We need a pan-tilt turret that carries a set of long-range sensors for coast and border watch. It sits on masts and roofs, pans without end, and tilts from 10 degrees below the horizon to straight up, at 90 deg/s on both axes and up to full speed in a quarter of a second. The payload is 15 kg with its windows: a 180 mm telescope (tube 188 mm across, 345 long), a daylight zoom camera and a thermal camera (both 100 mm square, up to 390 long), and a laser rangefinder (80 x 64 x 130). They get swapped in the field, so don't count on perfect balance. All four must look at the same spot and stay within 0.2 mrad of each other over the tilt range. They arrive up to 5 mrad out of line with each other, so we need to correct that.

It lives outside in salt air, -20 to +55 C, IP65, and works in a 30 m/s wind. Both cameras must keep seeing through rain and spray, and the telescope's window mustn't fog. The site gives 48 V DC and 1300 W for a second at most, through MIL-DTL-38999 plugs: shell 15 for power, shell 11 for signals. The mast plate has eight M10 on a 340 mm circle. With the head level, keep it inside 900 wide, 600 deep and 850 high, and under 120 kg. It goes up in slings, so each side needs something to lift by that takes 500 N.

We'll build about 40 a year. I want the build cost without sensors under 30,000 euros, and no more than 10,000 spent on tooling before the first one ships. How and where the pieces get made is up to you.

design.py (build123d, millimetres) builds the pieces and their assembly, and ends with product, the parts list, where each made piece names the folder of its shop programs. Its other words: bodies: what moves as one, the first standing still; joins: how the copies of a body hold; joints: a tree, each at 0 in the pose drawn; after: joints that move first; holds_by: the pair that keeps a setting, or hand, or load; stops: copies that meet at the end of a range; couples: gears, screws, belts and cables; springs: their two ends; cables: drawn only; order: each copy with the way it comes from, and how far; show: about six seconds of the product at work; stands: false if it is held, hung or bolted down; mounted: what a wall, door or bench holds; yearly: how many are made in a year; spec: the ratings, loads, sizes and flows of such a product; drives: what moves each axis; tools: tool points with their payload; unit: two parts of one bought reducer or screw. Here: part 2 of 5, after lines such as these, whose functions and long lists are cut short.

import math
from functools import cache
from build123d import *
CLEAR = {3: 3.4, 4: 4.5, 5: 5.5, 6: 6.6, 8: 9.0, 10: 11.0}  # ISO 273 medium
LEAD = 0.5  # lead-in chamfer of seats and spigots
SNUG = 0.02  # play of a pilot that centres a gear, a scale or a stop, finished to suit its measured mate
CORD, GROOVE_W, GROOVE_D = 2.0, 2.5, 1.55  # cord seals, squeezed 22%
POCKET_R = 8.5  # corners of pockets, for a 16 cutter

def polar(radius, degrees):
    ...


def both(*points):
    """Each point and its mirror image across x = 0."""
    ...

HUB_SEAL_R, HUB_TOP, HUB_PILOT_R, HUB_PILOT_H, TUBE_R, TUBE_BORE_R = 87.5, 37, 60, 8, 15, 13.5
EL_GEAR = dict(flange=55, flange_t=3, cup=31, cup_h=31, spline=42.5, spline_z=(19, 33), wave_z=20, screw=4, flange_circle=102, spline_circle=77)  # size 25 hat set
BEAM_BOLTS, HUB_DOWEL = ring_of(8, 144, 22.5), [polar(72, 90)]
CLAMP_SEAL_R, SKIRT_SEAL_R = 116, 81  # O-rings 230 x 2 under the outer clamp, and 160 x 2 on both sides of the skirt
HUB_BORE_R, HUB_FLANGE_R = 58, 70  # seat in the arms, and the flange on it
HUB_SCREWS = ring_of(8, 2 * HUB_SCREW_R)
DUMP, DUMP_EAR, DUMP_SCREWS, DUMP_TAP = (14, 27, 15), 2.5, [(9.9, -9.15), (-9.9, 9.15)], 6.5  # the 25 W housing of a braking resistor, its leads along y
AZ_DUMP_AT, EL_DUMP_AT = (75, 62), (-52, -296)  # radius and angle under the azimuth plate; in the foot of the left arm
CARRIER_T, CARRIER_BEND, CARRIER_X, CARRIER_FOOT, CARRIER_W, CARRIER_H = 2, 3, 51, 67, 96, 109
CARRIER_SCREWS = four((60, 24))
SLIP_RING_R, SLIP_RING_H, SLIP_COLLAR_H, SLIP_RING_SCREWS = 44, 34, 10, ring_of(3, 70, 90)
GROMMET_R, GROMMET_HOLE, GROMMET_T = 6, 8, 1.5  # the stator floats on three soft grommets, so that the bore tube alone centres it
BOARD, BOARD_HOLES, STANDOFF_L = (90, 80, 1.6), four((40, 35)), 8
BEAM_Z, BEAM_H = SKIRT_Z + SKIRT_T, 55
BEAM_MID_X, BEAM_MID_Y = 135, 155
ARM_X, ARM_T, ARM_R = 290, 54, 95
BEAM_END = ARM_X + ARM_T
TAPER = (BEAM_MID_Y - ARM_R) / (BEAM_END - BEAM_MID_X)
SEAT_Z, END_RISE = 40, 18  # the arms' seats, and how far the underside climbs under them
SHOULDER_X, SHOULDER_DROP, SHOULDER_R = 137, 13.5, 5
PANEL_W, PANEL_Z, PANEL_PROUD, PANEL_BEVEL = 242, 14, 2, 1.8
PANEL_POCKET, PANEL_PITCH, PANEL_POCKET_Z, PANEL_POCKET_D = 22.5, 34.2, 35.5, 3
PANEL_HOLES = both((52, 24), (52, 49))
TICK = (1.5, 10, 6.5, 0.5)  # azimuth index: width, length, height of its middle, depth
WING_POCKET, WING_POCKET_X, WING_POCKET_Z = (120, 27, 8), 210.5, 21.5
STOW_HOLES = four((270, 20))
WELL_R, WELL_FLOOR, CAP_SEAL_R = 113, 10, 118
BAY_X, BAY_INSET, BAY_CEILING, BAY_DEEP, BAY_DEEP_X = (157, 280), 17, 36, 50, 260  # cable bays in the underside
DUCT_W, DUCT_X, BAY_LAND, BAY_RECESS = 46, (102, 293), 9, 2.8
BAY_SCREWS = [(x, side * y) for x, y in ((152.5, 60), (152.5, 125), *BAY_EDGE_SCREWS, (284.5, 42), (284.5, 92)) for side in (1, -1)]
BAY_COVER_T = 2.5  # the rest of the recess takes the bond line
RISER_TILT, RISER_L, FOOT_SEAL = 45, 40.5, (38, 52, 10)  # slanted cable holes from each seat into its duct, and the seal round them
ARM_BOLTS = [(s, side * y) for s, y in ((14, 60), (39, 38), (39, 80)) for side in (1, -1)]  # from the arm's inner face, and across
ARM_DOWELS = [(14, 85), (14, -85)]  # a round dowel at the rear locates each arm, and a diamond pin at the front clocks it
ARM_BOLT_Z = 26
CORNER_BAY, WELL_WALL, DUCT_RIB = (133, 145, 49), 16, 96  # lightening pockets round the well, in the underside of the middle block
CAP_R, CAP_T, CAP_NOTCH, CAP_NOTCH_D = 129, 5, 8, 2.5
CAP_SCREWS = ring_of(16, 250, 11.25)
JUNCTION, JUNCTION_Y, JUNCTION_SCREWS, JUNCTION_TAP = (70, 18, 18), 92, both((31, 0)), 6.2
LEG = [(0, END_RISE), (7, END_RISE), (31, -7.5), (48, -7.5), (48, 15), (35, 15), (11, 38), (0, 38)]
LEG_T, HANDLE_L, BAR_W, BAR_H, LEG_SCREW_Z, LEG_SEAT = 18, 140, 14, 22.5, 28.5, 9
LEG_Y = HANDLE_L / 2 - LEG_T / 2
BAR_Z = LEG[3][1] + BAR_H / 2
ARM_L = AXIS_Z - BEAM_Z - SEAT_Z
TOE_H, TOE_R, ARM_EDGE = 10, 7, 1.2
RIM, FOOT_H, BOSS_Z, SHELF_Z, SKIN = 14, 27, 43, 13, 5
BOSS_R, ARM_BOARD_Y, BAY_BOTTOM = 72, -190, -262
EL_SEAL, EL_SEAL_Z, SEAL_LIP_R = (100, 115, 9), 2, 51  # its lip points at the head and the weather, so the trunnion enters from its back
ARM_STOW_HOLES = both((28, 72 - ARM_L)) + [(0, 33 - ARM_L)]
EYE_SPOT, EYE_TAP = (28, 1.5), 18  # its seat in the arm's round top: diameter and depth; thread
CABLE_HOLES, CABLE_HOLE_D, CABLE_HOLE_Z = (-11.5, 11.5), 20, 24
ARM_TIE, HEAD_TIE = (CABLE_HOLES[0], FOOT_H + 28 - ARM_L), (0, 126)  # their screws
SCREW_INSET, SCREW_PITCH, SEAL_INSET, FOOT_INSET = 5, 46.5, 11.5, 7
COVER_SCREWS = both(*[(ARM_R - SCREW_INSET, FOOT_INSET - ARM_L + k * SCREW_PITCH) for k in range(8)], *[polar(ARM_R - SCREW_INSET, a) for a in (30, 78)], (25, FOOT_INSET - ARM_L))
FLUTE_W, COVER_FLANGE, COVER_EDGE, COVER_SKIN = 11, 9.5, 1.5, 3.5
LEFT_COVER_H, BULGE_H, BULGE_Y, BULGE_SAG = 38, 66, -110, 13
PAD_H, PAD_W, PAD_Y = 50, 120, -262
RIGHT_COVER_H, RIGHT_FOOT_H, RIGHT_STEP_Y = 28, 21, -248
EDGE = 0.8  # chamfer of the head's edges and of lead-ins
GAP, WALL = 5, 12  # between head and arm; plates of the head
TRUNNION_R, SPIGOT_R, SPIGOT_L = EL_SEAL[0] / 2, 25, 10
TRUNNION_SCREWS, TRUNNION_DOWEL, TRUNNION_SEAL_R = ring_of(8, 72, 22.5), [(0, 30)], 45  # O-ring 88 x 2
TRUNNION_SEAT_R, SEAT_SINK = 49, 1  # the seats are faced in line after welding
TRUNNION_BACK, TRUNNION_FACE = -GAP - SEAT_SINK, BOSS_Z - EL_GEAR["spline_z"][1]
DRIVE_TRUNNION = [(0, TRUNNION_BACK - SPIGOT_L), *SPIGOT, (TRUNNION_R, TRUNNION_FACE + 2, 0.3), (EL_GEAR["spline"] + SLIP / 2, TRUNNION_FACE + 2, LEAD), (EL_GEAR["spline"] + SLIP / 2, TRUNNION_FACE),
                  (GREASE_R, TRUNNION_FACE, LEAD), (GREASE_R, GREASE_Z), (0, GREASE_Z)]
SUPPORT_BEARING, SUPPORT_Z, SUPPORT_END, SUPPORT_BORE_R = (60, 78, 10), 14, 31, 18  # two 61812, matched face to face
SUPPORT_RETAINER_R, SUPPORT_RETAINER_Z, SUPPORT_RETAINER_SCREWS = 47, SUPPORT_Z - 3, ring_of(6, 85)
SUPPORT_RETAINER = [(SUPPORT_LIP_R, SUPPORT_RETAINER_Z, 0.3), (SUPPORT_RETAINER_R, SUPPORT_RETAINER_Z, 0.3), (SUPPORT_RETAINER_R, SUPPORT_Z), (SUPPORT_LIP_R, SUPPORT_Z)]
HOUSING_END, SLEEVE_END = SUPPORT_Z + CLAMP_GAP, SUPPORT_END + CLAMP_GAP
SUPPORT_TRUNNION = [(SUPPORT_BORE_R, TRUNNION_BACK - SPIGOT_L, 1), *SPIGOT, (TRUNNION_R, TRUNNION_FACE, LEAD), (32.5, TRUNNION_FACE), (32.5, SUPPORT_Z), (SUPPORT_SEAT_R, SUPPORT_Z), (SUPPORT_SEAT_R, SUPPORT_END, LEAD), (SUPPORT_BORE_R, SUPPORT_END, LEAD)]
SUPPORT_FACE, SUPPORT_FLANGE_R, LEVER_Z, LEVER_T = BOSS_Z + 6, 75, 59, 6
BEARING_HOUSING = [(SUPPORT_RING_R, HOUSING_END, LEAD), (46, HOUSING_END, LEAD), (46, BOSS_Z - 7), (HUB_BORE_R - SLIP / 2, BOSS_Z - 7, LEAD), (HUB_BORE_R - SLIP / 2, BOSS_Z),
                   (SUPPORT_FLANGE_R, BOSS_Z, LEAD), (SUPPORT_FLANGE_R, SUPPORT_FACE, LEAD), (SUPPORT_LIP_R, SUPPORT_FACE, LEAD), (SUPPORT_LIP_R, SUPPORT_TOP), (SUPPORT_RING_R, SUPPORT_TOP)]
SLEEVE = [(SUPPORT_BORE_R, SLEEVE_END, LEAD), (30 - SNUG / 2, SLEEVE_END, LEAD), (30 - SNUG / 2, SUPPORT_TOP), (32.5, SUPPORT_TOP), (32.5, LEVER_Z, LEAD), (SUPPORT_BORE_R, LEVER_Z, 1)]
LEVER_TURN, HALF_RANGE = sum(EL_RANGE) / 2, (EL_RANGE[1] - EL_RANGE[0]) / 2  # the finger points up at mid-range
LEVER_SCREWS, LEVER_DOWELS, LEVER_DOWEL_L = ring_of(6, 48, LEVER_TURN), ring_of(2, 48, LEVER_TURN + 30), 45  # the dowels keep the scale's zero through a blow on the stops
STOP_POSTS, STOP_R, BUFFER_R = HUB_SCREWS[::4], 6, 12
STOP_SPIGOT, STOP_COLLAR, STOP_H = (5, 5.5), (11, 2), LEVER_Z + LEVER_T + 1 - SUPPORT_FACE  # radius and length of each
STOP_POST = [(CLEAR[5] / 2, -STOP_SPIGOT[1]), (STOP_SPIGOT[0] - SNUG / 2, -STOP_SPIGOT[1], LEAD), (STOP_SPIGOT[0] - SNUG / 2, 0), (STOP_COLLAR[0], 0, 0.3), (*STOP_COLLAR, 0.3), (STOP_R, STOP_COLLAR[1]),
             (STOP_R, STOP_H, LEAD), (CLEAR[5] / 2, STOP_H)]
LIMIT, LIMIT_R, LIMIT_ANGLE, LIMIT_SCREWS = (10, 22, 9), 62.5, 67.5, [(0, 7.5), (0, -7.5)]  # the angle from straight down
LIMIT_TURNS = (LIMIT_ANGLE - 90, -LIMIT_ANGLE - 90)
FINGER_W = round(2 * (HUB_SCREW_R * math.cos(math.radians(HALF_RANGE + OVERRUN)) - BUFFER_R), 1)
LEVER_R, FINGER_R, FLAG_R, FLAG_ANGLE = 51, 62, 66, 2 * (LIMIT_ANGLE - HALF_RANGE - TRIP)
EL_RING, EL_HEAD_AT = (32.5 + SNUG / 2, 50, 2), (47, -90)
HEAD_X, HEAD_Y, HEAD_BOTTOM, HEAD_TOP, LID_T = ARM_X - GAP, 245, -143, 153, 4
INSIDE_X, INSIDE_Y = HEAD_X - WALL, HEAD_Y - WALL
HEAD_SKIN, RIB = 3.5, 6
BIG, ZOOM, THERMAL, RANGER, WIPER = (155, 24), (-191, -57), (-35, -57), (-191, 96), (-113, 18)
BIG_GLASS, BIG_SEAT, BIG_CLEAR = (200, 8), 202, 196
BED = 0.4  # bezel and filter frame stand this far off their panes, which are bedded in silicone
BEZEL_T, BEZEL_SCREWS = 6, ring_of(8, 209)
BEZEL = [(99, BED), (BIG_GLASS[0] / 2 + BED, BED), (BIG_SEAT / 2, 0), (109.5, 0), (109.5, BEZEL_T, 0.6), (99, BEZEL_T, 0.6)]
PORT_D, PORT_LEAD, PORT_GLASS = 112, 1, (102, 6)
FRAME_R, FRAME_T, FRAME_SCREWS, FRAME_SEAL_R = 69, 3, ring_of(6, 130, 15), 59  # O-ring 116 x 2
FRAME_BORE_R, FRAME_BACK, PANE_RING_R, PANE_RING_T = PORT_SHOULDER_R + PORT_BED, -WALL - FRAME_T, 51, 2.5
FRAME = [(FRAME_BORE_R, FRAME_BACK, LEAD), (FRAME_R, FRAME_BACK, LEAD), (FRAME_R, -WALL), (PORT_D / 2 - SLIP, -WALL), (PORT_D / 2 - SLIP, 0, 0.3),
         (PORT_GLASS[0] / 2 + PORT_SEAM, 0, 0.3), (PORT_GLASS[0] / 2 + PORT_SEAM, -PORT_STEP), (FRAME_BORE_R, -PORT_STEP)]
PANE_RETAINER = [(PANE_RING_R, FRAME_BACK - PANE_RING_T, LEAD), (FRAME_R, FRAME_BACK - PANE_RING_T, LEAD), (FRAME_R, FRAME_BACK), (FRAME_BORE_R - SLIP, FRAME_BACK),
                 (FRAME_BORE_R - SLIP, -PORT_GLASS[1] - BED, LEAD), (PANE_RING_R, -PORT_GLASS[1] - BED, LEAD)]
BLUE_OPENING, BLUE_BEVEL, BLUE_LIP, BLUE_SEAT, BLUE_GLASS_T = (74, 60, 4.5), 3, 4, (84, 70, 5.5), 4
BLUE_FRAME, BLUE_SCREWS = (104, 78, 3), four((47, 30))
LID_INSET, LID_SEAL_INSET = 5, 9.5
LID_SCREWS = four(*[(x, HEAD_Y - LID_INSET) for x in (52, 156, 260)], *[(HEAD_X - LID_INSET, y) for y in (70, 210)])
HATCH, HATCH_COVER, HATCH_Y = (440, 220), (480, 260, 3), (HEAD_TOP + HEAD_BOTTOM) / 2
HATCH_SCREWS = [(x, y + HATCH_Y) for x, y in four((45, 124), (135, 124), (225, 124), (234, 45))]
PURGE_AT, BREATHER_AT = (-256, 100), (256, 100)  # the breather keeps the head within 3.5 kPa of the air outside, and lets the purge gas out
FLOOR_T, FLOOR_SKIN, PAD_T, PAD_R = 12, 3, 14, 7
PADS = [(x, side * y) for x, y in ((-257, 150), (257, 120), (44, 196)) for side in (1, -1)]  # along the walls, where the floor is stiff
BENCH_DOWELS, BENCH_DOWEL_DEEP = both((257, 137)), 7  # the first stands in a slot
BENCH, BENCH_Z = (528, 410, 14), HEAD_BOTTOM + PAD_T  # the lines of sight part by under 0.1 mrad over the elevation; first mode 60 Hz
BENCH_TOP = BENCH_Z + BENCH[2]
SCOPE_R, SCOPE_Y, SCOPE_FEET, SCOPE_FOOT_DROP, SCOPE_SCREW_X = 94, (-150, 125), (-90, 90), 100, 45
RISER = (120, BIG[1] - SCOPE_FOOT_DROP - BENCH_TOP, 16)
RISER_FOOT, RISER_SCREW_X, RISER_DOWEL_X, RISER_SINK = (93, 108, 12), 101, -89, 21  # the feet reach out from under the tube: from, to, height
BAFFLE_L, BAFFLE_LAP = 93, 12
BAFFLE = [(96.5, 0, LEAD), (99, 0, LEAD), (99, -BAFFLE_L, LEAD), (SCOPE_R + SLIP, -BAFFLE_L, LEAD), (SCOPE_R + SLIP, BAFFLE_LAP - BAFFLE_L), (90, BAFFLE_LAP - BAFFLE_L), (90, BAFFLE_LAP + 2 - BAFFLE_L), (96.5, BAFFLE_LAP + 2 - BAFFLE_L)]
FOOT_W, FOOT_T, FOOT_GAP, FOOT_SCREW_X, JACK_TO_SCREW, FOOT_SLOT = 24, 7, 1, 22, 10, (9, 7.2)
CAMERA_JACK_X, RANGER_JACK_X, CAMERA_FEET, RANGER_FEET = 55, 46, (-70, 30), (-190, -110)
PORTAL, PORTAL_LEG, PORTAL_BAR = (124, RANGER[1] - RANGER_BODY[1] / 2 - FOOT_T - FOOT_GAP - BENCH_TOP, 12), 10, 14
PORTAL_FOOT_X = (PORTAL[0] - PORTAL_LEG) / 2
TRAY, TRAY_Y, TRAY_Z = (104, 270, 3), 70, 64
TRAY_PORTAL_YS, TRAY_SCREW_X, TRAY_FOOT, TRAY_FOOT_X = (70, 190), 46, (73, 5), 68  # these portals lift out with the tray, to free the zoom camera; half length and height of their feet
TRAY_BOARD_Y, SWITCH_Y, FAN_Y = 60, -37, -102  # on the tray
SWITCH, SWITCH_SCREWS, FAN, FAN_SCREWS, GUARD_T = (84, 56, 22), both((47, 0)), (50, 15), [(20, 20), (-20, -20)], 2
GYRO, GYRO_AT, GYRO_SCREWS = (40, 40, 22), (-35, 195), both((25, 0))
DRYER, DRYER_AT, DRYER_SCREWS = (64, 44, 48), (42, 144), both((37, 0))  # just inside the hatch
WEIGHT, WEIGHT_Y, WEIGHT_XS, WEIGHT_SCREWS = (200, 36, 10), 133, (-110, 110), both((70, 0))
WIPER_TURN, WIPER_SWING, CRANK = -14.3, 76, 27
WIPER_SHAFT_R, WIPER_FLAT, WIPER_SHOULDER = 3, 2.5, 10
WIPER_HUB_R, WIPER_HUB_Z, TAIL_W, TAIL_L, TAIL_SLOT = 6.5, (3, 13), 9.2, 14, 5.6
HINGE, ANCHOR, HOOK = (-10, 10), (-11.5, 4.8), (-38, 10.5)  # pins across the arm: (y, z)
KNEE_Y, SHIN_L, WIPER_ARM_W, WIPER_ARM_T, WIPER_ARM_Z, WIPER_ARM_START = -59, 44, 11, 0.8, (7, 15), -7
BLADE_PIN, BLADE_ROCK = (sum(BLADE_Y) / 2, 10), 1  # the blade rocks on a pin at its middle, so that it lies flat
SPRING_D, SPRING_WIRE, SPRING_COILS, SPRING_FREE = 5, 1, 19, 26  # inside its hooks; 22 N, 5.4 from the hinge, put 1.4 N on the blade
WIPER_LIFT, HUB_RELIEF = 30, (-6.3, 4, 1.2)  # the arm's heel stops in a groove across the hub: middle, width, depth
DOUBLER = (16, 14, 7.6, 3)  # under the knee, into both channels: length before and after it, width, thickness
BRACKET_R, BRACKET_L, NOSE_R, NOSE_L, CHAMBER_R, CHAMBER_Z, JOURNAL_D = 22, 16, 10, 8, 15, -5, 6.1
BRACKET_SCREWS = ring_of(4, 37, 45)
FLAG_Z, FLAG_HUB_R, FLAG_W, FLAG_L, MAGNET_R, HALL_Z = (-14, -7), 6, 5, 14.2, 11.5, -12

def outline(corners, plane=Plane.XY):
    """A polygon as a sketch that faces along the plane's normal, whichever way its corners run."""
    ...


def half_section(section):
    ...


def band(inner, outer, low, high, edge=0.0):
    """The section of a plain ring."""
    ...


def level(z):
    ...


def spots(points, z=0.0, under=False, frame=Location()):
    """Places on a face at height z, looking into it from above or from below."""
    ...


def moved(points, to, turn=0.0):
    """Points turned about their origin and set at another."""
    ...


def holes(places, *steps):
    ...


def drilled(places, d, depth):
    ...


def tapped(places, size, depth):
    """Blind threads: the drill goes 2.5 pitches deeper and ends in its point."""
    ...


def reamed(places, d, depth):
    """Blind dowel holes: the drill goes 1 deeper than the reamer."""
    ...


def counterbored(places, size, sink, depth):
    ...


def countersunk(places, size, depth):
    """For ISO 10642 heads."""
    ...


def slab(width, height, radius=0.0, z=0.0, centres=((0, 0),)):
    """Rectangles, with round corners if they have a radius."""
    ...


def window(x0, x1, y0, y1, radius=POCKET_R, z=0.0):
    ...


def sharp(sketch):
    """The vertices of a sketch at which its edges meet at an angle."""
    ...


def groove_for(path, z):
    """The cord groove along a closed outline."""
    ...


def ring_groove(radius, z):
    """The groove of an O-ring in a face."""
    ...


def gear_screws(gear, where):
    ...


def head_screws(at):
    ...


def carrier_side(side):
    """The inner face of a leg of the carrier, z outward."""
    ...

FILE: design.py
def make_board_carrier():
    inner, t = CARRIER_X - CARRIER_T, CARRIER_T
    with BuildPart() as carrier:
        with BuildSketch(Plane.XZ) as section:
            half = [(inner, t), (inner, CARRIER_H), (CARRIER_FOOT, CARRIER_H), (CARRIER_FOOT, CARRIER_H - t), (CARRIER_X, CARRIER_H - t), (CARRIER_X, 0)]
            add(outline(half + [(-x, z) for x, z in reversed(half)]))
            for corners, radius in (([half[0], half[4]], CARRIER_BEND), ([half[1], half[5]], CARRIER_BEND + t)):
                fillet([v for v in section.vertices() if (round(abs(v.X), 3), round(v.Y, 3)) in corners], radius)
        extrude(amount=CARRIER_W / 2, both=True)
        drilled(spots(CARRIER_SCREWS, CARRIER_H), CLEAR[4], t)
        drilled(spots(SLIP_RING_SCREWS, t), GROMMET_HOLE, t)
        for side in (1, -1):
            drilled(spots(BOARD_HOLES, t, frame=carrier_side(side)), 4.2, t)  # for self-clinching standoffs
    return carrier.part


def plug_spot(facing, along):
    """Where a socket's mouth lies on a board's edge."""
    x, y = polar(1, facing)
    return (round(x) * BOARD[0] / 2, along) if round(x) else (along, round(y) * BOARD[1] / 2)


def bare_board():
    with BuildPart() as board:
        extrude(slab(*BOARD[:2]), BOARD[2])
        drilled(spots(BOARD_HOLES, BOARD[2]), 3.2, BOARD[2])
    return board.part


def make_power_board():
    return bare_board()


def make_servo_board():
    return bare_board()


def make_controller_board():
    return bare_board()


def make_head_board():
    return bare_board()


# ================================================================ yoke
def beam_half_width(x):
    return BEAM_MID_Y - TAPER * (x - BEAM_MID_X)


def bay_outline(grow=0.0):
    """A cable bay in the beam's underside with its two ducts; grown, the seat of its cover."""
    x0, x1, duct = BAY_X[0] - grow, BAY_X[1] + grow, DUCT_W / 2 + grow
    edge = lambda x: beam_half_width(x) - BAY_INSET + grow
    half = [(DUCT_X[0] - grow, duct), (x0, duct), (x0, edge(x0)), (x1, edge(x1)), (x1, duct), (DUCT_X[1] + min(grow, 5), duct)]
    with BuildSketch() as bay:
        add(outline(half + [(x, -y) for x, y in reversed(half)]))
        fillet([v for v in bay.vertices() if abs(v.Y) > duct + 1 or v.X < x0 - 1 or v.X > x1 + 1], 4.5 if grow else POCKET_R)
    return bay.sketch


def beam_face(side):
    """The middle block's front (-1) or back (1) face, y up from the beam's underside."""
    return Plane((0, side * BEAM_MID_Y, 0), x_dir=(-side, 0, 0), z_dir=(0, side, 0))


def wing_face(end, side):
    """A wing's slanted face, at the middle of its long pocket."""
    normal = Vector(end * TAPER, side, 0).normalized()
    return Plane((end * WING_POCKET_X, side * beam_half_width(WING_POCKET_X), WING_POCKET_Z), x_dir=Vector(0, 0, 1).cross(normal), z_dir=normal)


def on_seats(points):
    return [(end * (ARM_X + s), y) for end in (1, -1) for s, y in points]


HANDLE_HOLES = [Rot(0, 0, turn) * Pos(BEAM_END, y, LEG_SCREW_Z) * Rot(0, 90, 0) for turn in (0, 180) for y in (LEG_Y, -LEG_Y)]
HANDLE_TAP = 13
BAY_HOLES = BAY_SCREWS + [(-x, -y) for x, y in BAY_SCREWS]
JUNCTION_HOLES = moved(JUNCTION_SCREWS, (0, JUNCTION_Y))


RISERS = [Rot(0, 0, turn) * Pos(ARM_X + CABLE_HOLE_Z, y, SEAT_Z) * Rot(0, RISER_TILT, 0) for turn in (0, 180) for y in CABLE_HOLES]


def foot_seal_path(inset):
    width, length, radius = FOOT_SEAL
    return slab(width - 2 * inset, length - 2 * inset, radius - inset, 0, [(ARM_X + CABLE_HOLE_Z, 0)])


def make_crossbeam():
    fall = BEAM_MID_Y - ARM_R
    with BuildPart() as beam:
        half = [(BEAM_MID_X, -BEAM_MID_Y), (BEAM_END, -ARM_R), (BEAM_END, ARM_R), (BEAM_MID_X, BEAM_MID_Y)]
        extrude(outline(half + [(-x, -y) for x, y in half]), BEAM_H)
        for side in (1, -1):  # raised panels with their pockets, and the index mark
            face = beam_face(side)
            with BuildSketch(face) as panel:
                add(window(-PANEL_W / 2, PANEL_W / 2, PANEL_Z, BEAM_H, 0))
                fillet(panel.vertices().group_by(Axis.Y)[0], 5)
            extrude(amount=PANEL_PROUD)
            chamfer(beam.edges().filter_by(Axis.X).group_by(Axis.Y)[-1 if side > 0 else 0].sort_by(Axis.Z)[-1], PANEL_BEVEL)
            with BuildSketch(face.offset(PANEL_PROUD)):
                with Locations((0, PANEL_POCKET_Z)), GridLocations(PANEL_PITCH, 0, 7, 1):
                    RectangleRounded(PANEL_POCKET, PANEL_POCKET, 4.2)
            extrude(amount=-PANEL_POCKET_D, mode=Mode.SUBTRACT)
            with BuildSketch(face):
                with Locations((0, TICK[2])):
                    SlotOverall(TICK[1], TICK[0], rotation=90)
            extrude(amount=-TICK[3], mode=Mode.SUBTRACT)
            tapped(spots(PANEL_HOLES, PANEL_PROUD, frame=Location(face)), 3, 6)
            for end in (1, -1):  # long pockets and sloped shoulders of the wings
                with BuildSketch(wing_face(end, side)):
                    RectangleRounded(*WING_POCKET[:2], 4.2)
                extrude(amount=-WING_POCKET[2], mode=Mode.SUBTRACT)
                slope = Plane((end * (SHOULDER_X + 90), side * ARM_R, BEAM_H), x_dir=(-side, 0, 0), z_dir=(0, side * fall, -SHOULDER_DROP))
                with BuildSketch(slope.offset(-3)):
                    RectangleRounded(180, 40, SHOULDER_R, align=(Align.CENTER, Align.MIN))
                extrude(amount=fall + 10, mode=Mode.SUBTRACT)
        for turn in (0, 180):  # arm seats, rising underside and cable bays
            end = Rot(0, 0, turn)
            extrude(end * window(ARM_X, BEAM_END, -BEAM_MID_Y, BEAM_MID_Y, 0, SEAT_Z), BEAM_H, mode=Mode.SUBTRACT)
            extrude(end * outline([(ARM_X, 0), (BEAM_END, 0), (BEAM_END, END_RISE)], Plane.XZ), BEAM_MID_Y, both=True, mode=Mode.SUBTRACT)
            extrude(end * groove_for(foot_seal_path, SEAT_Z), -GROOVE_D, mode=Mode.SUBTRACT)
            extrude(end * bay_outline(BAY_LAND), BAY_RECESS, mode=Mode.SUBTRACT)
            extrude(end * bay_outline(), BAY_CEILING, mode=Mode.SUBTRACT)
            extrude(end * window(BAY_X[0], BAY_DEEP_X, 3 - ARM_R, ARM_R - 3), BAY_DEEP, mode=Mode.SUBTRACT)
        with BuildSketch() as corners:
            Rectangle(2 * CORNER_BAY[0], 2 * CORNER_BAY[1])
            Circle(WELL_R + WELL_WALL, mode=Mode.SUBTRACT)
            Rectangle(2 * BEAM_END, DUCT_RIB, mode=Mode.SUBTRACT)
            fillet(sharp(corners.sketch_local), 6.5)
        extrude(amount=CORNER_BAY[2], mode=Mode.SUBTRACT)
        holes(spots([(0, 0)], BEAM_H), (2 * WELL_R, 0), (2 * WELL_R, BEAM_H - WELL_FLOOR), (2 * HUB_PILOT_R, BEAM_H - WELL_FLOOR), (2 * HUB_PILOT_R, BEAM_H))
        extrude(ring_groove(CAP_SEAL_R, BEAM_H), -GROOVE_D, mode=Mode.SUBTRACT)
        extrude(ring_groove(SKIRT_SEAL_R, 0), GROOVE_D, mode=Mode.SUBTRACT)
        drilled([riser * Pos(0, 0, CABLE_HOLE_D) for riser in RISERS], CABLE_HOLE_D, CABLE_HOLE_D + RISER_L)
        tapped(spots(CAP_SCREWS, BEAM_H), 3, 7)
        tapped(spots(STOW_HOLES, BEAM_H), 6, 10)
        drilled(spots(BEAM_BOLTS, WELL_FLOOR), CLEAR[8], WELL_FLOOR)
        drilled(spots(HUB_DOWEL, WELL_FLOOR), 6, WELL_FLOOR)
        tapped(spots(JUNCTION_HOLES, WELL_FLOOR), 4, JUNCTION_TAP)
        counterbored(spots(on_seats(ARM_BOLTS), under=True), 8, ARM_BOLT_Z, SEAT_Z)
        reamed(spots(on_seats(ARM_DOWELS), SEAT_Z), 8, 10)
        tapped(spots(BAY_HOLES, BAY_RECESS, under=True), 3, 6.5)
        tapped(HANDLE_HOLES, 6, HANDLE_TAP)
    return beam.part

@cache
def make_bay_cover():
    """Bonded all round with epoxy and screwed, it seals the bay and closes the wing into a box. It stays on: cables are drawn through between the well and the arms"""
    with BuildPart() as cover:
        extrude(bay_outline(BAY_LAND - 0.4), BAY_COVER_T)
        drilled(spots(BAY_SCREWS, BAY_COVER_T), CLEAR[3], BAY_COVER_T)
    return cover.part


def make_cap():
    with BuildPart() as cap:
        revolve(half_section([(0, 0), (CAP_R, 0), (CAP_R, CAP_T, 0.8), (0, CAP_T)]), Axis.Z)
        with BuildSketch(level(CAP_T)):
            for x, y in CAP_SCREWS:
                SlotCenterPoint((1.04 * x, 1.04 * y), (x, y), CAP_NOTCH)
        extrude(amount=-CAP_NOTCH_D, mode=Mode.SUBTRACT)
        drilled(spots(CAP_SCREWS, CAP_T), CLEAR[3], CAP_T)
    return cap.part


@cache
def make_handle_leg():
    with BuildPart() as leg:
        with BuildSketch(level(-LEG_T / 2)) as side:
            add(outline(LEG))
            fillet([v for v in side.vertices() if (round(v.X, 3), round(v.Y, 3)) in (LEG[1], LEG[5])], 5.5)
        extrude(amount=LEG_T)
        counterbored([Pos(LEG[3][0], LEG_SCREW_Z) * Rot(0, 90, 0)], 6, LEG[3][0] - LEG_SEAT, LEG[3][0])
        tapped([Pos(LEG[3][0], BAR_Z) * Rot(0, 90, 0)], 6, 11)
    return leg.part


@cache
def make_handle_bar():
    with BuildPart() as bar:
        extrude(slab(HANDLE_L, BAR_H, 1.5), BAR_W)
        chamfer(bar.edges().group_by(Axis.Z)[-1], 1)
        counterbored(spots(both((LEG_Y, 0)), BAR_W), 6, 7, BAR_W)
    return bar.part


def arm_outline(inset=0.0, bottom=-ARM_L, radius=0.0, z=0.0):
    """The round-topped outline of arms and covers."""
    with BuildSketch(level(z)) as sketch:
        Circle(ARM_R - inset)
        Rectangle(2 * (ARM_R - inset), -bottom, align=(Align.CENTER, Align.MAX))
        if radius:
            fillet(sketch.vertices().group_by(Axis.Y)[0], radius)
    return sketch.sketch


def cover_seal_path(inset):
    return arm_outline(SEAL_INSET + inset, RIM + 1 + inset - ARM_L, 10 - inset)


ARM_BOARD_HOLES = moved(BOARD_HOLES, (0, ARM_BOARD_Y))
ARM_SOLE = Location(Plane((0, -ARM_L, 0), x_dir=(1, 0, 0), z_dir=(0, -1, 0)))  # y along the arm's thickness
SOLE_THREADS = spots([(y, s) for s, y in ARM_BOLTS], frame=ARM_SOLE), 8, 18  # places, size, depth
SOLE_DOWELS = spots([(y, s) for s, y in ARM_DOWELS], frame=ARM_SOLE), 8, 11
SOLE_WAYS = spots([(x, CABLE_HOLE_Z) for x in CABLE_HOLES], frame=ARM_SOLE), CABLE_HOLE_D, FOOT_H
EYE_AT = Pos(0, ARM_R - EYE_SPOT[1], ARM_T / 2) * Rot(-90, 0, 0)


@cache
def make_arm():
    toe = beam_half_width(ARM_X)
    with BuildPart() as arm:
        with BuildSketch() as side:
            add(arm_outline())
            add(window(-toe - 1, toe + 1, -ARM_L, TOE_H - ARM_L, 0))
            fillet([v for v in side.vertices() if abs(abs(v.X) - ARM_R) < 0.01 and v.Y < -1], TOE_R)
        extrude(amount=ARM_T)
        chamfer([e for e in arm.edges().group_by(Axis.Z)[0] if e.center().Y > TOE_H - ARM_L - 0.01], ARM_EDGE)
        for way in (1, -1):  # the toe follows the beam's taper
            extrude(outline([(way * toe, 0), (way * (toe + 2), 0), (way * (toe + 2), ARM_T), (way * ARM_R, ARM_T)], Plane.XZ), ARM_L, mode=Mode.SUBTRACT)
        extrude(arm_outline(RIM, FOOT_H - ARM_L, POCKET_R, BOSS_Z), ARM_T, mode=Mode.SUBTRACT)
        for floor, bottom in ((SHELF_Z, FOOT_H - ARM_L), (SKIN, BAY_BOTTOM)):
            with BuildSketch(level(floor)) as pocket:
                add(window(RIM - ARM_R, ARM_R - RIM, bottom, -35, 0))
                Circle(BOSS_R, mode=Mode.SUBTRACT)
                fillet(sharp(pocket.sketch_local), POCKET_R)
                if floor == SKIN:
                    with Locations(*ARM_BOARD_HOLES):
                        Circle(4, mode=Mode.SUBTRACT)
            extrude(amount=ARM_T, mode=Mode.SUBTRACT)
        seal_top = EL_SEAL_Z + EL_SEAL[2]
        revolve(half_section([(0, 0), (SEAL_LIP_R, 0), (SEAL_LIP_R, EL_SEAL_Z), (EL_SEAL[1] / 2, EL_SEAL_Z), (EL_SEAL[1] / 2, seal_top), (HUB_BORE_R, seal_top),
                              (HUB_BORE_R, BOSS_Z - LEAD), (HUB_BORE_R + LEAD, BOSS_Z), (0, BOSS_Z)]), Axis.Z, mode=Mode.SUBTRACT)
        extrude(groove_for(cover_seal_path, ARM_T), -GROOVE_D, mode=Mode.SUBTRACT)
        tapped(spots(COVER_SCREWS, ARM_T), 4, 12)
        tapped(spots(HUB_SCREWS, BOSS_Z), 5, 16)
        tapped(spots(ARM_BOARD_HOLES + [ARM_TIE] + moved(DUMP_SCREWS, EL_DUMP_AT), SHELF_Z), 3, 8)
        tapped(spots(ARM_STOW_HOLES, under=True), 5, 7)
        tapped(*SOLE_THREADS)
        reamed(*SOLE_DOWELS)
        drilled(*SOLE_WAYS)
        drilled([EYE_AT * Pos(0, 0, 2)], EYE_SPOT[0], 2)
        tapped([EYE_AT], 10, EYE_TAP)
    return arm.part


def flutes():
    """The grooves in a cover's edge in which its screws lie."""
    with BuildSketch(level(COVER_FLANGE)) as sketch:
        for x, y in COVER_SCREWS:
            foot, side = y < FOOT_INSET + 1 - ARM_L, abs(x) > ARM_R - 2 * SCREW_INSET
            ways = [Vector(x, y).normalized()] if y > 0 else [Vector(0, -1)] * foot + [Vector(math.copysign(1, x), 0)] * side
            for way in ways:
                SlotCenterPoint(Vector(x, y) + way * 5, (x, y), FLUTE_W)
            if len(ways) == 2:
                with Locations(Vector(x, y) + (ways[0] + ways[1]) * 5):
                    Rectangle(10, 10)
    return sketch.sketch


def bulge_outline(inset=0.0, z=0.0):
    """The left cover's bulge over the drive, which ends below in a shallow arc."""
    radius = (ARM_R ** 2 + BULGE_SAG ** 2) / (2 * BULGE_SAG)
    with BuildSketch(level(z)) as sketch:
        add(arm_outline(inset))
        with Locations((0, BULGE_Y - BULGE_SAG + radius)):
            Circle(radius - min(inset, 5), mode=Mode.INTERSECT)
        if inset:
            fillet(sharp(sketch.sketch_local), 11)
    return sketch.sketch


def bevelled(sketch, height):
    """A tier of a cover, with its outer edge broken."""
    with BuildPart() as tier:
        extrude(sketch, height)
        chamfer(tier.edges().group_by(Axis.Z)[-1], COVER_EDGE)
    return tier.part


def make_left_cover():
    with BuildPart() as cover:
        add(bevelled(arm_outline(), LEFT_COVER_H))
        add(bevelled(bulge_outline(), BULGE_H))
        with BuildSketch() as pad:
            add(window(-PAD_W / 2, PAD_W / 2, PAD_Y, 0, 10))
            add(bulge_outline())
            fillet([v for v in pad.vertices() if abs(abs(v.X) - PAD_W / 2) < 0.01 and BULGE_Y > v.Y > BULGE_Y - BULGE_SAG], 11)
        extrude(amount=PAD_H)
        extrude(flutes(), BULGE_H, mode=Mode.SUBTRACT)
        extrude(arm_outline(RIM, RIM + 4 - ARM_L, 11), LEFT_COVER_H - COVER_SKIN, mode=Mode.SUBTRACT)
        extrude(window(5 - PAD_W / 2, PAD_W / 2 - 5, PAD_Y + 5, 0, 11), PAD_H - COVER_SKIN, mode=Mode.SUBTRACT)
        extrude(bulge_outline(RIM), BULGE_H - COVER_SKIN, mode=Mode.SUBTRACT)
        drilled(spots(COVER_SCREWS, COVER_FLANGE), CLEAR[4], COVER_FLANGE)
    return cover.part


def make_right_cover():
    with BuildPart() as cover:
        add(bevelled(arm_outline(), RIGHT_FOOT_H))
        add(bevelled(arm_outline(bottom=RIGHT_STEP_Y), RIGHT_COVER_H))
        extrude(flutes(), RIGHT_COVER_H, mode=Mode.SUBTRACT)
        extrude(arm_outline(RIM, RIM + 4 - ARM_L, 11), RIGHT_FOOT_H - COVER_SKIN, mode=Mode.SUBTRACT)
        extrude(arm_outline(RIM, RIGHT_STEP_Y + 5, 11), RIGHT_COVER_H - COVER_SKIN, mode=Mode.SUBTRACT)
        drilled(spots(COVER_SCREWS, COVER_FLANGE), CLEAR[4], COVER_FLANGE)
    return cover.part


# ================================================================ elevation bearings
TRUNNION_SINK = 7


def make_drive_trunnion():
    with BuildPart() as trunnion:
        revolve(half_section(DRIVE_TRUNNION), Axis.Z)
        counterbored(spots(gear_screws(EL_GEAR, "spline"), TRUNNION_BACK, under=True), 4, TRUNNION_SINK, TRUNNION_FACE - TRUNNION_BACK)
        tapped(spots(TRUNNION_SCREWS, TRUNNION_BACK, under=True), 6, 10.5)
        reamed(spots(TRUNNION_DOWEL, TRUNNION_BACK, under=True), 4, 6)
    return trunnion.part


def make_support_trunnion():
    with BuildPart() as trunnion:
        revolve(half_section(SUPPORT_TRUNNION), Axis.Z)
        tapped(spots(TRUNNION_SCREWS, TRUNNION_BACK, under=True), 6, 10.5)
        reamed(spots(TRUNNION_DOWEL, TRUNNION_BACK, under=True), 4, 6)
        tapped(spots(LEVER_SCREWS, SUPPORT_END), 5, 12.5)
        reamed(spots(LEVER_DOWELS, SUPPORT_END), 6, LEVER_DOWEL_L + SUPPORT_END - LEVER_Z - LEVER_T)
    return trunnion.part


LIMIT_HOLES = [p for turn in LIMIT_TURNS for p in moved(LIMIT_SCREWS, polar(LIMIT_R, turn), turn)]
HOUSING_SCREWS = [p for p in HUB_SCREWS if p not in STOP_POSTS]
SUPPORT_RETAINER_THREADS = spots(SUPPORT_RETAINER_SCREWS, HOUSING_END, under=True), 3, 8  # places, size, depth


def make_bearing_housing():
    with BuildPart() as housing:
        revolve(half_section(BEARING_HOUSING), Axis.Z)
        drilled(spots(HOUSING_SCREWS, SUPPORT_FACE), CLEAR[5], SUPPORT_FACE - BOSS_Z)
        drilled(spots(STOP_POSTS, SUPPORT_FACE), 2 * STOP_SPIGOT[0], SUPPORT_FACE - BOSS_Z)
        drilled(spots(LIMIT_HOLES, SUPPORT_FACE), 3, SUPPORT_FACE - BOSS_Z)  # M3
        tapped(spots(head_screws(EL_HEAD_AT), SUPPORT_FACE), 3, 8)
        tapped(*SUPPORT_RETAINER_THREADS)
    return housing.part


def make_support_retainer():
    with BuildPart() as retainer:
        revolve(half_section(SUPPORT_RETAINER), Axis.Z)
        countersunk(spots(SUPPORT_RETAINER_SCREWS, SUPPORT_RETAINER_Z, under=True), 3, SUPPORT_Z - SUPPORT_RETAINER_Z)
    return retainer.part


def make_clamp_sleeve():
    with BuildPart() as sleeve:
        revolve(half_section(SLEEVE), Axis.Z)
        drilled(spots(LEVER_SCREWS, LEVER_Z), CLEAR[5], LEVER_Z - SLEEVE_END)
        drilled(spots(LEVER_DOWELS, LEVER_Z), 6, LEVER_Z - SLEEVE_END)
    return sleeve.part


def make_stop_lever():
    """The finger meets the buffers on the stop posts; the sector opposite passes over the limit switches."""
    with BuildPart() as lever:
        with BuildSketch() as plan:
            Circle(FLAG_R)
            add(outline([(0, 0), *[polar(2 * FLAG_R, LEVER_TURN - 90 + side * FLAG_ANGLE / 2) for side in (1, -1)]]), mode=Mode.INTERSECT)
            Circle(LEVER_R)
            Rectangle(FINGER_W, FINGER_R, rotation=LEVER_TURN, align=(Align.CENTER, Align.MIN))
            fillet(sharp(plan.sketch_local), 2)
            Circle(SUPPORT_BORE_R + 0.2, mode=Mode.SUBTRACT)
        extrude(amount=LEVER_T)
        drilled(spots(LEVER_SCREWS, LEVER_T), CLEAR[5], LEVER_T)
        drilled(spots(LEVER_DOWELS, LEVER_T), 6, LEVER_T)
    return lever.part


@cache
def make_stop_post():
    with BuildPart() as post:
        revolve(half_section(STOP_POST), Axis.Z)
    return post.part


# ================================================================ head box: five plates, TIG welded inside and over the rim; rim and trunnion seats are milled after welding
LID_TAP = 7.5


def lid_holes(facing):
    """The lid's screws in the top edge of a front or rear plate ("y") or a side plate ("x"), whose outer face is z = 0."""
    along = [x for x, y in LID_SCREWS if y == HEAD_Y - LID_INSET] if facing == "y" else [y for x, y in LID_SCREWS if x == HEAD_X - LID_INSET]
    return [Pos(u, HEAD_TOP, -LID_INSET) * Rot(-90, 0, 0) for u in along]


WIPER_HOLES = moved(BRACKET_SCREWS, WIPER, WIPER_TURN)
FRAME_HOLES = moved(FRAME_SCREWS, ZOOM) + moved(FRAME_SCREWS, THERMAL)
FRONT_POCKETS = [(-131, -50, 50, 141), (-44, 36, 20, 141), (40, 260, -121, -92), (-261, -145, 16, 50)]


def make_front_plate():
    with BuildPart() as plate:
        extrude(window(-HEAD_X, HEAD_X, HEAD_BOTTOM, HEAD_TOP, 0), -WALL)
        chamfer(plate.edges().group_by(Axis.Z)[-1], EDGE)
        holes(spots([BIG]), (BIG_SEAT, 0), (BIG_SEAT, BIG_GLASS[1]), (BIG_CLEAR, BIG_GLASS[1]), (BIG_CLEAR, WALL))
        holes(spots([ZOOM, THERMAL], -WALL, under=True), (PORT_D + 2 * PORT_LEAD, 0), (PORT_D, PORT_LEAD), (PORT_D, WALL))
        for centre in (ZOOM, THERMAL):
            extrude(Pos(*centre) * ring_groove(FRAME_SEAL_R, -WALL), GROOVE_D, mode=Mode.SUBTRACT)
        holes(spots([WIPER], -WALL, under=True), (2 * (NOSE_R + PORT_LEAD), 0), (2 * NOSE_R, PORT_LEAD), (2 * NOSE_R, NOSE_L), (7, NOSE_L), (7, WALL))
        width, height, radius = BLUE_OPENING
        extrude(slab(width, height, radius, 0, [RANGER]), -WALL, mode=Mode.SUBTRACT)
        extrude(slab(width + 2 * BLUE_BEVEL, height + 2 * BLUE_BEVEL, radius + BLUE_BEVEL, 0, [RANGER]), -BLUE_BEVEL, taper=45, mode=Mode.SUBTRACT)
        extrude(slab(*BLUE_SEAT, -BLUE_LIP, [RANGER]), -WALL, mode=Mode.SUBTRACT)
        for pocket in FRONT_POCKETS:
            extrude(window(*pocket, z=-HEAD_SKIN), -WALL, mode=Mode.SUBTRACT)
        tapped(spots(moved(BEZEL_SCREWS, BIG)), 3, 8)
        tapped(spots(FRAME_HOLES + WIPER_HOLES + moved(BLUE_SCREWS, RANGER), -WALL, under=True), 3, 8)
        tapped(lid_holes("y"), 3, LID_TAP)
    return plate.part


@cache
def make_side_plate():
    with BuildPart() as plate:
        extrude(window(-INSIDE_Y, INSIDE_Y, HEAD_BOTTOM, HEAD_TOP, 0), -WALL)
        with BuildSketch(level(-HEAD_SKIN)) as pockets:
            add(window(8 - INSIDE_Y, INSIDE_Y - 8, HEAD_BOTTOM + FLOOR_T + 6, HEAD_TOP - WALL, 0))
            Circle(TRUNNION_SEAT_R + HEAD_SKIN, mode=Mode.SUBTRACT)
            Rectangle(2 * INSIDE_Y, RIB, mode=Mode.SUBTRACT)
            with GridLocations(INSIDE_Y / 2, 0, 3, 1):
                Rectangle(RIB, 4 * HEAD_TOP, mode=Mode.SUBTRACT)
            fillet(sharp(pockets.sketch_local), POCKET_R)
        extrude(amount=-WALL, mode=Mode.SUBTRACT)
        holes(spots([(0, 0)]), (2 * TRUNNION_SEAT_R, 0), (2 * TRUNNION_SEAT_R, SEAT_SINK), (2 * (SPIGOT_R + EDGE), SEAT_SINK), (2 * SPIGOT_R, SEAT_SINK + EDGE), (2 * SPIGOT_R, WALL))
        extrude(ring_groove(TRUNNION_SEAL_R, -SEAT_SINK), -GROOVE_D, mode=Mode.SUBTRACT)
        tapped(spots([HEAD_TIE], -WALL, under=True), 3, 7)
        drilled(spots(TRUNNION_SCREWS), CLEAR[6], WALL)
        drilled(spots(TRUNNION_DOWEL), 4, WALL)
        tapped(lid_holes("x"), 3, LID_TAP)
    return plate.part


PAD_THREADS, FLOOR_DOWELS = (spots(PADS, PAD_T), 6, 8.5), (spots(BENCH_DOWELS, FLOOR_T), 6, BENCH_DOWEL_DEEP)  # places, size, depth


def make_floor_plate():
    with BuildPart() as plate:
        extrude(slab(2 * INSIDE_X, 2 * INSIDE_Y), FLOOR_T)
        with BuildSketch(level(FLOOR_SKIN)) as pockets:
            Rectangle(2 * INSIDE_X - 16, 2 * INSIDE_Y - 16)
            with GridLocations(2 * INSIDE_X / 3, 0, 2, 1):
                Rectangle(RIB, 2 * INSIDE_Y, mode=Mode.SUBTRACT)
            with GridLocations(0, 2 * INSIDE_Y / 3, 1, 2):
                Rectangle(2 * INSIDE_X, RIB, mode=Mode.SUBTRACT)
            with Locations(*PADS):
                Circle(2 * PAD_R, mode=Mode.SUBTRACT)
            for reach in (*BENCH_DOWELS, *[(x, math.copysign(INSIDE_Y, y)) for x, y in PADS[-2:]]):  # bosses run on to the dowels, and to the front and rear walls
                SlotCenterPoint(reach, min(PADS, key=lambda pad: math.dist(pad, reach)), 4 * PAD_R, mode=Mode.SUBTRACT)
            fillet(sharp(pockets.sketch_local), 11)
        extrude(amount=FLOOR_T, mode=Mode.SUBTRACT)
        with BuildSketch(level(FLOOR_T)):
            with Locations(*PADS):
                Circle(PAD_R)
        extrude(amount=PAD_T - FLOOR_T)
        tapped(*PAD_THREADS)
        reamed(*FLOOR_DOWELS)
    return plate.part


WEIGHT_HOLES = [p for x in WEIGHT_XS for p in moved(WEIGHT_SCREWS, (x, WEIGHT_Y))]


def hatch_seal_path(inset):
    return slab(HATCH[0] + 12 - 2 * inset, HATCH[1] + 12 - 2 * inset, 21 - inset, 0, [(0, HATCH_Y)])


def make_rear_frame():
    """The back of the head"""
    with BuildPart() as frame:
        extrude(window(-HEAD_X, HEAD_X, HEAD_BOTTOM, HEAD_TOP, 0), -WALL)
        chamfer(frame.edges().group_by(Axis.Z)[-1], EDGE)
        extrude(slab(*HATCH, 15, 0, [(0, HATCH_Y)]), -WALL, mode=Mode.SUBTRACT)
        extrude(groove_for(hatch_seal_path, 0), -GROOVE_D, mode=Mode.SUBTRACT)
        tapped(spots(HATCH_SCREWS), 4, 8)
        tapped(spots(WEIGHT_HOLES, -WALL, under=True), 4, 7.5)
        drilled(spots([PURGE_AT]), 10, WALL)  # M10
        drilled(spots([BREATHER_AT]), 16, WALL)  # M16
        tapped(lid_holes("y"), 3, LID_TAP)
    return frame.part


def make_hatch_cover():
    with BuildPart() as cover:
        extrude(slab(*HATCH_COVER[:2], 8, 0, [(0, HATCH_Y)]), HATCH_COVER[2])
        drilled(spots(HATCH_SCREWS, HATCH_COVER[2]), CLEAR[4], HATCH_COVER[2])
    return cover.part


def lid_seal_path(inset):
    return slab(2 * (HEAD_X - LID_SEAL_INSET - inset), 2 * (HEAD_Y - LID_SEAL_INSET - inset), 4 - inset)


def make_lid():
    with BuildPart() as lid:
        extrude(slab(2 * HEAD_X, 2 * HEAD_Y), LID_T)
        chamfer(lid.edges().group_by(Axis.Z)[-1], EDGE)
        extrude(groove_for(lid_seal_path, 0), GROOVE_D, mode=Mode.SUBTRACT)
        countersunk(spots(LID_SCREWS, LID_T), 3, LID_T)
    return lid.part


@cache
def make_trim_weight():
    with BuildPart() as weight:
        extrude(slab(*WEIGHT[:2], 3), WEIGHT[2])
        drilled(spots(WEIGHT_SCREWS, WEIGHT[2]), CLEAR[4], WEIGHT[2])
    return weight.part


# ================================================================ windows and optical bench
BEZEL_SINK = 3.2


def make_bezel():
    with BuildPart() as bezel:
        revolve(half_section(BEZEL), Axis.Z)
        counterbored(spots(BEZEL_SCREWS, BEZEL_T), 3, BEZEL_SINK, BEZEL_T)
    return bezel.part


@cache
def make_window_frame():
    with BuildPart() as frame:
        revolve(half_section(FRAME), Axis.Z)
        drilled(spots(FRAME_SCREWS, -WALL), CLEAR[3], FRAME_T)
    return frame.part


@cache
def make_pane_retainer():
    with BuildPart() as retainer:
        revolve(half_section(PANE_RETAINER), Axis.Z)
        drilled(spots(FRAME_SCREWS, FRAME_BACK), CLEAR[3], PANE_RING_T)
    return retainer.part


def make_blue_frame():
    with BuildPart() as frame:
        extrude(slab(*BLUE_FRAME[:2], 5), BLUE_FRAME[2])
        extrude(slab(BLUE_SEAT[0] - 0.4, BLUE_SEAT[1] - 0.4, BLUE_SEAT[2]), BLUE_FRAME[2] + WALL - BLUE_LIP - BLUE_GLASS_T - BED)
        extrude(slab(*BLUE_OPENING), WALL, mode=Mode.SUBTRACT)
        drilled(spots(BLUE_SCREWS, BLUE_FRAME[2]), CLEAR[3], BLUE_FRAME[2])
    return frame.part


BAFFLE_SCREWS = [Rot(0, 0, turn) * Pos(BAFFLE[1][0], 0, BAFFLE_LAP / 2 - BAFFLE_L) * Rot(0, 90, 0) for turn in (90, 210, 330)]


def make_baffle():
    with BuildPart() as baffle:
        revolve(half_section(BAFFLE), Axis.Z)
        drilled(BAFFLE_SCREWS, 4, 6)  # M4
    return baffle.part


def astride(centre, ys, *xs):
    """Points of the bench under a sensor: at each y, each x to both sides of its axis."""
    return [(centre[0] + side * x, y) for y in ys for x in xs for side in (1, -1)]


RISER_HOLES, RISER_DOWELS = astride(BIG, SCOPE_FEET, RISER_SCREW_X), [(BIG[0] + RISER_DOWEL_X, y) for y in SCOPE_FEET]
CAMERA_HOLES = [p for centre in (ZOOM, THERMAL) for p in astride(centre, CAMERA_FEET, CAMERA_JACK_X + JACK_TO_SCREW)]
CAMERA_DOWELS = [(centre[0], CAMERA_FEET[0]) for centre in (ZOOM, THERMAL)]
PORTAL_HOLES, TRAY_PORTAL_HOLES = astride(RANGER, RANGER_FEET, PORTAL_FOOT_X), astride(ZOOM, TRAY_PORTAL_YS, TRAY_FOOT_X)
GYRO_HOLES, DRYER_HOLES = moved(GYRO_SCREWS, GYRO_AT), moved(DRYER_SCREWS, DRYER_AT, 90)
BENCH_THREADS = {6: RISER_HOLES, 5: CAMERA_HOLES, 4: TRAY_PORTAL_HOLES + GYRO_HOLES + DRYER_HOLES}
BENCH_WINDOWS = [(-240, -144, -184, -84), (-240, -144, -58, 182), (-84, 14, -184, -84), (-84, 14, -58, 158), (-116, 14, 48, 158), (73, 244, -192, 192)]


def make_optical_bench():
    """Four beams run fore and aft under the sensors' feet."""
    with BuildPart() as bench:
        with BuildSketch():
            RectangleRounded(*BENCH[:2], 6)
            with Locations((WIPER[0], -BENCH[1] / 2)):
                RectangleRounded(29, 136, POCKET_R, mode=Mode.SUBTRACT)  # passes the wiper motor on the way in
            for opening in BENCH_WINDOWS:
                add(window(*opening), mode=Mode.SUBTRACT)
            with Locations(BENCH_DOWELS[0]):
                SlotOverall(8, 6 + SNUG, mode=Mode.SUBTRACT)
        extrude(amount=BENCH[2])
        for size, points in (BENCH_THREADS | {CLEAR[6]: PADS, CLEAR[4]: PORTAL_HOLES}).items():
            drilled(spots(points, BENCH[2]), size, BENCH[2])
        drilled(spots(BENCH_DOWELS[1:], BENCH[2]), 6, BENCH[2])
        reamed(spots(RISER_DOWELS + CAMERA_DOWELS, BENCH[2]), 4, 6)
    return bench.part


def on_edge(xs, y, under=False):
    """Places on the top or bottom edge of an upright plate."""
    return [Pos(x, y) * Rot(90 if under else -90, 0, 0) for x in xs]


def mirrored(half):
    """An outline from its right half."""
    return half + [(-x, y) for x, y in reversed(half)]

@cache
def make_scope_riser():
    (width, height, thickness), (heel, toe, foot) = RISER, RISER_FOOT
    with BuildPart() as riser:
        with BuildSketch() as side:
            add(outline(mirrored([(toe, 0), (toe, foot), (heel, foot), (width / 2, height)])))
            fillet([v for v in side.vertices() if round(abs(v.X), 3) == heel], 6.5)
            add(window(-36, 36, 7, height - 7, 6.5), mode=Mode.SUBTRACT)
        extrude(amount=thickness / 2, both=True)
        counterbored(on_edge((SCOPE_SCREW_X, -SCOPE_SCREW_X), 0, under=True), 6, RISER_SINK, height)
        drilled(on_edge((RISER_SCREW_X, -RISER_SCREW_X), foot), CLEAR[6], foot)
        reamed(on_edge([RISER_DOWEL_X], 0, under=True), 4, 7)
    return riser.part


@cache
def sensor_foot(jack_x):
    """A bar across a sensor's underside, for its front or its rear."""
    with BuildPart() as foot:
        with BuildSketch():
            RectangleRounded(2 * (jack_x + JACK_TO_SCREW + 8), FOOT_W, 4)
            with Locations(*both((jack_x + JACK_TO_SCREW, 0))):
                SlotOverall(*FOOT_SLOT, rotation=90, mode=Mode.SUBTRACT)
        extrude(amount=FOOT_T)
        countersunk(spots(both((FOOT_SCREW_X, 0)), under=True), 5, FOOT_T)
        drilled(spots(both((jack_x, 0)), FOOT_T), 5, FOOT_T)  # M5
        drilled(spots([(0, 0)], FOOT_T), 4.1, FOOT_T)
    return foot.part


def make_camera_foot():
    return sensor_foot(CAMERA_JACK_X)


def make_rangefinder_foot():
    return sensor_foot(RANGER_JACK_X)


def portal_opening(height):
    return window(PORTAL_LEG - PORTAL[0] / 2, PORTAL[0] / 2 - PORTAL_LEG, -20, height - PORTAL_BAR, 16)


# Places, size and depth.
PORTAL_THREADS = (on_edge((PORTAL_FOOT_X, -PORTAL_FOOT_X), 0, under=True), 4, 12.5), (on_edge((RANGER_JACK_X + JACK_TO_SCREW, -RANGER_JACK_X - JACK_TO_SCREW), PORTAL[1]), 5, 12.5)
PORTAL_DOWEL = on_edge([0], PORTAL[1]), 4, 6
TRAY_PORTAL_THREADS = on_edge((TRAY_SCREW_X, -TRAY_SCREW_X), TRAY_Z - BENCH_TOP), 4, 10.5
TRAY_PORTAL_FEET = on_edge((TRAY_FOOT_X, -TRAY_FOOT_X), 0, under=True), CLEAR[4], TRAY_FOOT[1]


@cache
def make_portal():
    width, height, thickness = PORTAL
    with BuildPart() as portal:
        with BuildSketch():
            add(window(-width / 2, width / 2, 0, height, 0))
            add(portal_opening(height), mode=Mode.SUBTRACT)
        extrude(amount=thickness / 2, both=True)
        for pattern in PORTAL_THREADS:
            tapped(*pattern)
        reamed(*PORTAL_DOWEL)
    return portal.part


@cache
def make_tray_portal():
    side, height, (toe, foot) = PORTAL[0] / 2, TRAY_Z - BENCH_TOP, TRAY_FOOT
    with BuildPart() as portal:
        with BuildSketch() as face:
            add(outline(mirrored([(toe, 0), (toe, foot), (side, foot), (side, height)])))
            fillet([v for v in face.vertices() if (round(abs(v.X), 3), round(v.Y, 3)) == (side, foot)], 2.2)
            add(portal_opening(height), mode=Mode.SUBTRACT)
        extrude(amount=PORTAL[2] / 2, both=True)
        tapped(*TRAY_PORTAL_THREADS)
        drilled(*TRAY_PORTAL_FEET)
    return portal.part


TRAY_HOLES = both(*[(TRAY_SCREW_X, y - TRAY_Y) for y in TRAY_PORTAL_YS])
TRAY_BOARD_HOLES, SWITCH_HOLES, FAN_HOLES = moved(BOARD_HOLES, (0, TRAY_BOARD_Y)), moved(SWITCH_SCREWS, (0, SWITCH_Y)), moved(FAN_SCREWS, (0, FAN_Y))


def make_tray():
    with BuildPart() as tray:
        extrude(slab(*TRAY[:2], 5), TRAY[2])
        drilled(spots(TRAY_HOLES, TRAY[2]), CLEAR[4], TRAY[2])
        drilled(spots(TRAY_BOARD_HOLES, TRAY[2]), 4.2, TRAY[2])  # for self-clinching standoffs
        drilled(spots(SWITCH_HOLES + FAN_HOLES, TRAY[2]), 3, TRAY[2])  # M3
        with BuildSketch():  # the fan's grille
            for x, length in both((4.5, 44), (13.5, 34)):
                with Locations((x, FAN_Y)):
                    SlotOverall(length, 6, rotation=90)
        extrude(amount=TRAY[2], mode=Mode.SUBTRACT)
    return tray.part


# ================================================================ wiper
def across(y, z, half, frame=Location()):
    """A place on the +x side of the wiper, looking across it."""
    return frame * Pos(half, y, z) * Rot(0, 90, 0)


SHIN = Pos(0, KNEE_Y) * Rot(0, 0, CRANK)  # the arm's second leg, along its -y
HUB_SET_AT = Pos(0, WIPER_HUB_R, 6.5) * Rot(-90, 0, 0)
FLAG_SET_AT = Pos(0, FLAG_HUB_R, sum(FLAG_Z) / 2) * Rot(-90, 0, 0)
HALL_AT = [Rot(0, 0, side * WIPER_SWING) * Pos(0, -BRACKET_R, HALL_Z) * Rot(90, 0, 0) for side in (1, -1, 0)]  # at both ends of the stroke, and where the blade parks
SHIN_START, THIGH_END = -4, KNEE_Y + 9  # the flanges stop short of the knee
HOOK_SLOT, DRAIN = (7, 1.4), (-11.5, 1.5)  # the spring is hooked in through the slot; y and diameter of the drain hole over the hinge
ARM_PINS, BLADE_PIN_AT = [across(*pin, WIPER_ARM_W / 2) for pin in (HINGE, HOOK)], across(*BLADE_PIN, WIPER_ARM_W / 2, SHIN)


def make_wiper_hub():
    low, high = WIPER_HUB_Z
    with BuildPart() as hub:
        with BuildSketch(level(low)) as plan:
            Circle(WIPER_HUB_R)
            Rectangle(TAIL_W, TAIL_L, align=(Align.CENTER, Align.MAX))
            fillet([v for v in plan.vertices() if -WIPER_HUB_R < v.Y < -1], 2.2)
            with Locations((0, WIPER_ARM_START)):
                RectangleRounded(TAIL_SLOT, TAIL_L, 2.2, align=(Align.CENTER, Align.MAX), mode=Mode.SUBTRACT)
        extrude(amount=high - low)
        extrude(slab(3 * WIPER_HUB_R, HUB_RELIEF[1], 0, high, [(0, HUB_RELIEF[0])]), -HUB_RELIEF[2], mode=Mode.SUBTRACT)
        holes(spots([(0, 0)], low, under=True), (6.05, 0), (6.05, WIPER_SHOULDER - low), (CLEAR[4], WIPER_SHOULDER - low), (CLEAR[4], high - low))
        drilled([HUB_SET_AT], 3, WIPER_HUB_R)  # M3
        drilled([across(*HINGE, TAIL_W / 2)], 2.1, TAIL_W)
        drilled([across(*ANCHOR, TAIL_W / 2)], 2, TAIL_W)
    return hub.part


def channel(start, end):
    """A length of the wiper arm's U section along y, open toward the face."""
    (low, high), t = WIPER_ARM_Z, WIPER_ARM_T
    with BuildPart() as length:
        with BuildSketch(Plane.XZ.offset(-start)) as section:
            for inset, mode in ((0, Mode.ADD), (t, Mode.SUBTRACT)):
                with Locations((0, high - inset)):
                    RectangleRounded(WIPER_ARM_W - 2 * inset, 20, 2 * t - inset, align=(Align.CENTER, Align.MAX), mode=mode)
            add(window(-WIPER_ARM_W, WIPER_ARM_W, low, high, 0), mode=Mode.INTERSECT)
        extrude(amount=start - end)
    return length.part


def cranked(before, after, width):
    """A strip round the arm's knee."""
    half = width / 2
    mitre = half * math.tan(math.radians(CRANK / 2))
    tip = moved([(half, -after), (-half, -after)], (0, KNEE_Y), CRANK)
    return [(-half, KNEE_Y + before), (half, KNEE_Y + before), (half, KNEE_Y + mitre), *tip, (-half, KNEE_Y - mitre)]


def wiper_web():
    """The flat back of the wiper arm, between its bends."""
    return cranked(WIPER_ARM_START - KNEE_Y, SHIN_L, WIPER_ARM_W - 4 * WIPER_ARM_T)


def make_knee_doubler():
    with BuildPart() as doubler:
        extrude(outline(cranked(*DOUBLER[:3])), DOUBLER[3])
    return doubler.part


def make_wiper_arm():
    with BuildPart() as arm:
        extrude(outline(wiper_web(), level(WIPER_ARM_Z[1])), -WIPER_ARM_T)
        add(channel(WIPER_ARM_START, THIGH_END))
        add(SHIN * channel(SHIN_START, -SHIN_L))
        with BuildSketch(level(WIPER_ARM_Z[1])):
            with Locations((0, HOOK[0])):
                SlotOverall(*HOOK_SLOT, rotation=90)
            with Locations((0, DRAIN[0])):
                Circle(DRAIN[1] / 2)
        extrude(amount=-WIPER_ARM_T, mode=Mode.SUBTRACT)
        drilled(ARM_PINS, 2, WIPER_ARM_W)
        drilled([BLADE_PIN_AT], 2.1, WIPER_ARM_W)
    return arm.part


SPRING_WAY = Vector(0, HOOK[0] - ANCHOR[0], HOOK[1] - ANCHOR[1]).normalized()
SPRING_FROM, SPRING_TO = Vector(0, *ANCHOR) - SPRING_WAY, Vector(0, *HOOK) + SPRING_WAY  # its hooks bear on the far sides of the pins
SPRING_L = round((SPRING_TO - SPRING_FROM).length, 1)


def make_wiper_spring():
    with BuildPart() as spring:
        revolve(half_section(band(SPRING_D / 2 - SPRING_WIRE, SPRING_D / 2, 0, SPRING_L)), Axis.Z)
        drilled([across(0, z, SPRING_D) for z in (1, SPRING_L - 1)], 2.2, 2 * SPRING_D)  # the eyes of its hooks
    return spring.part
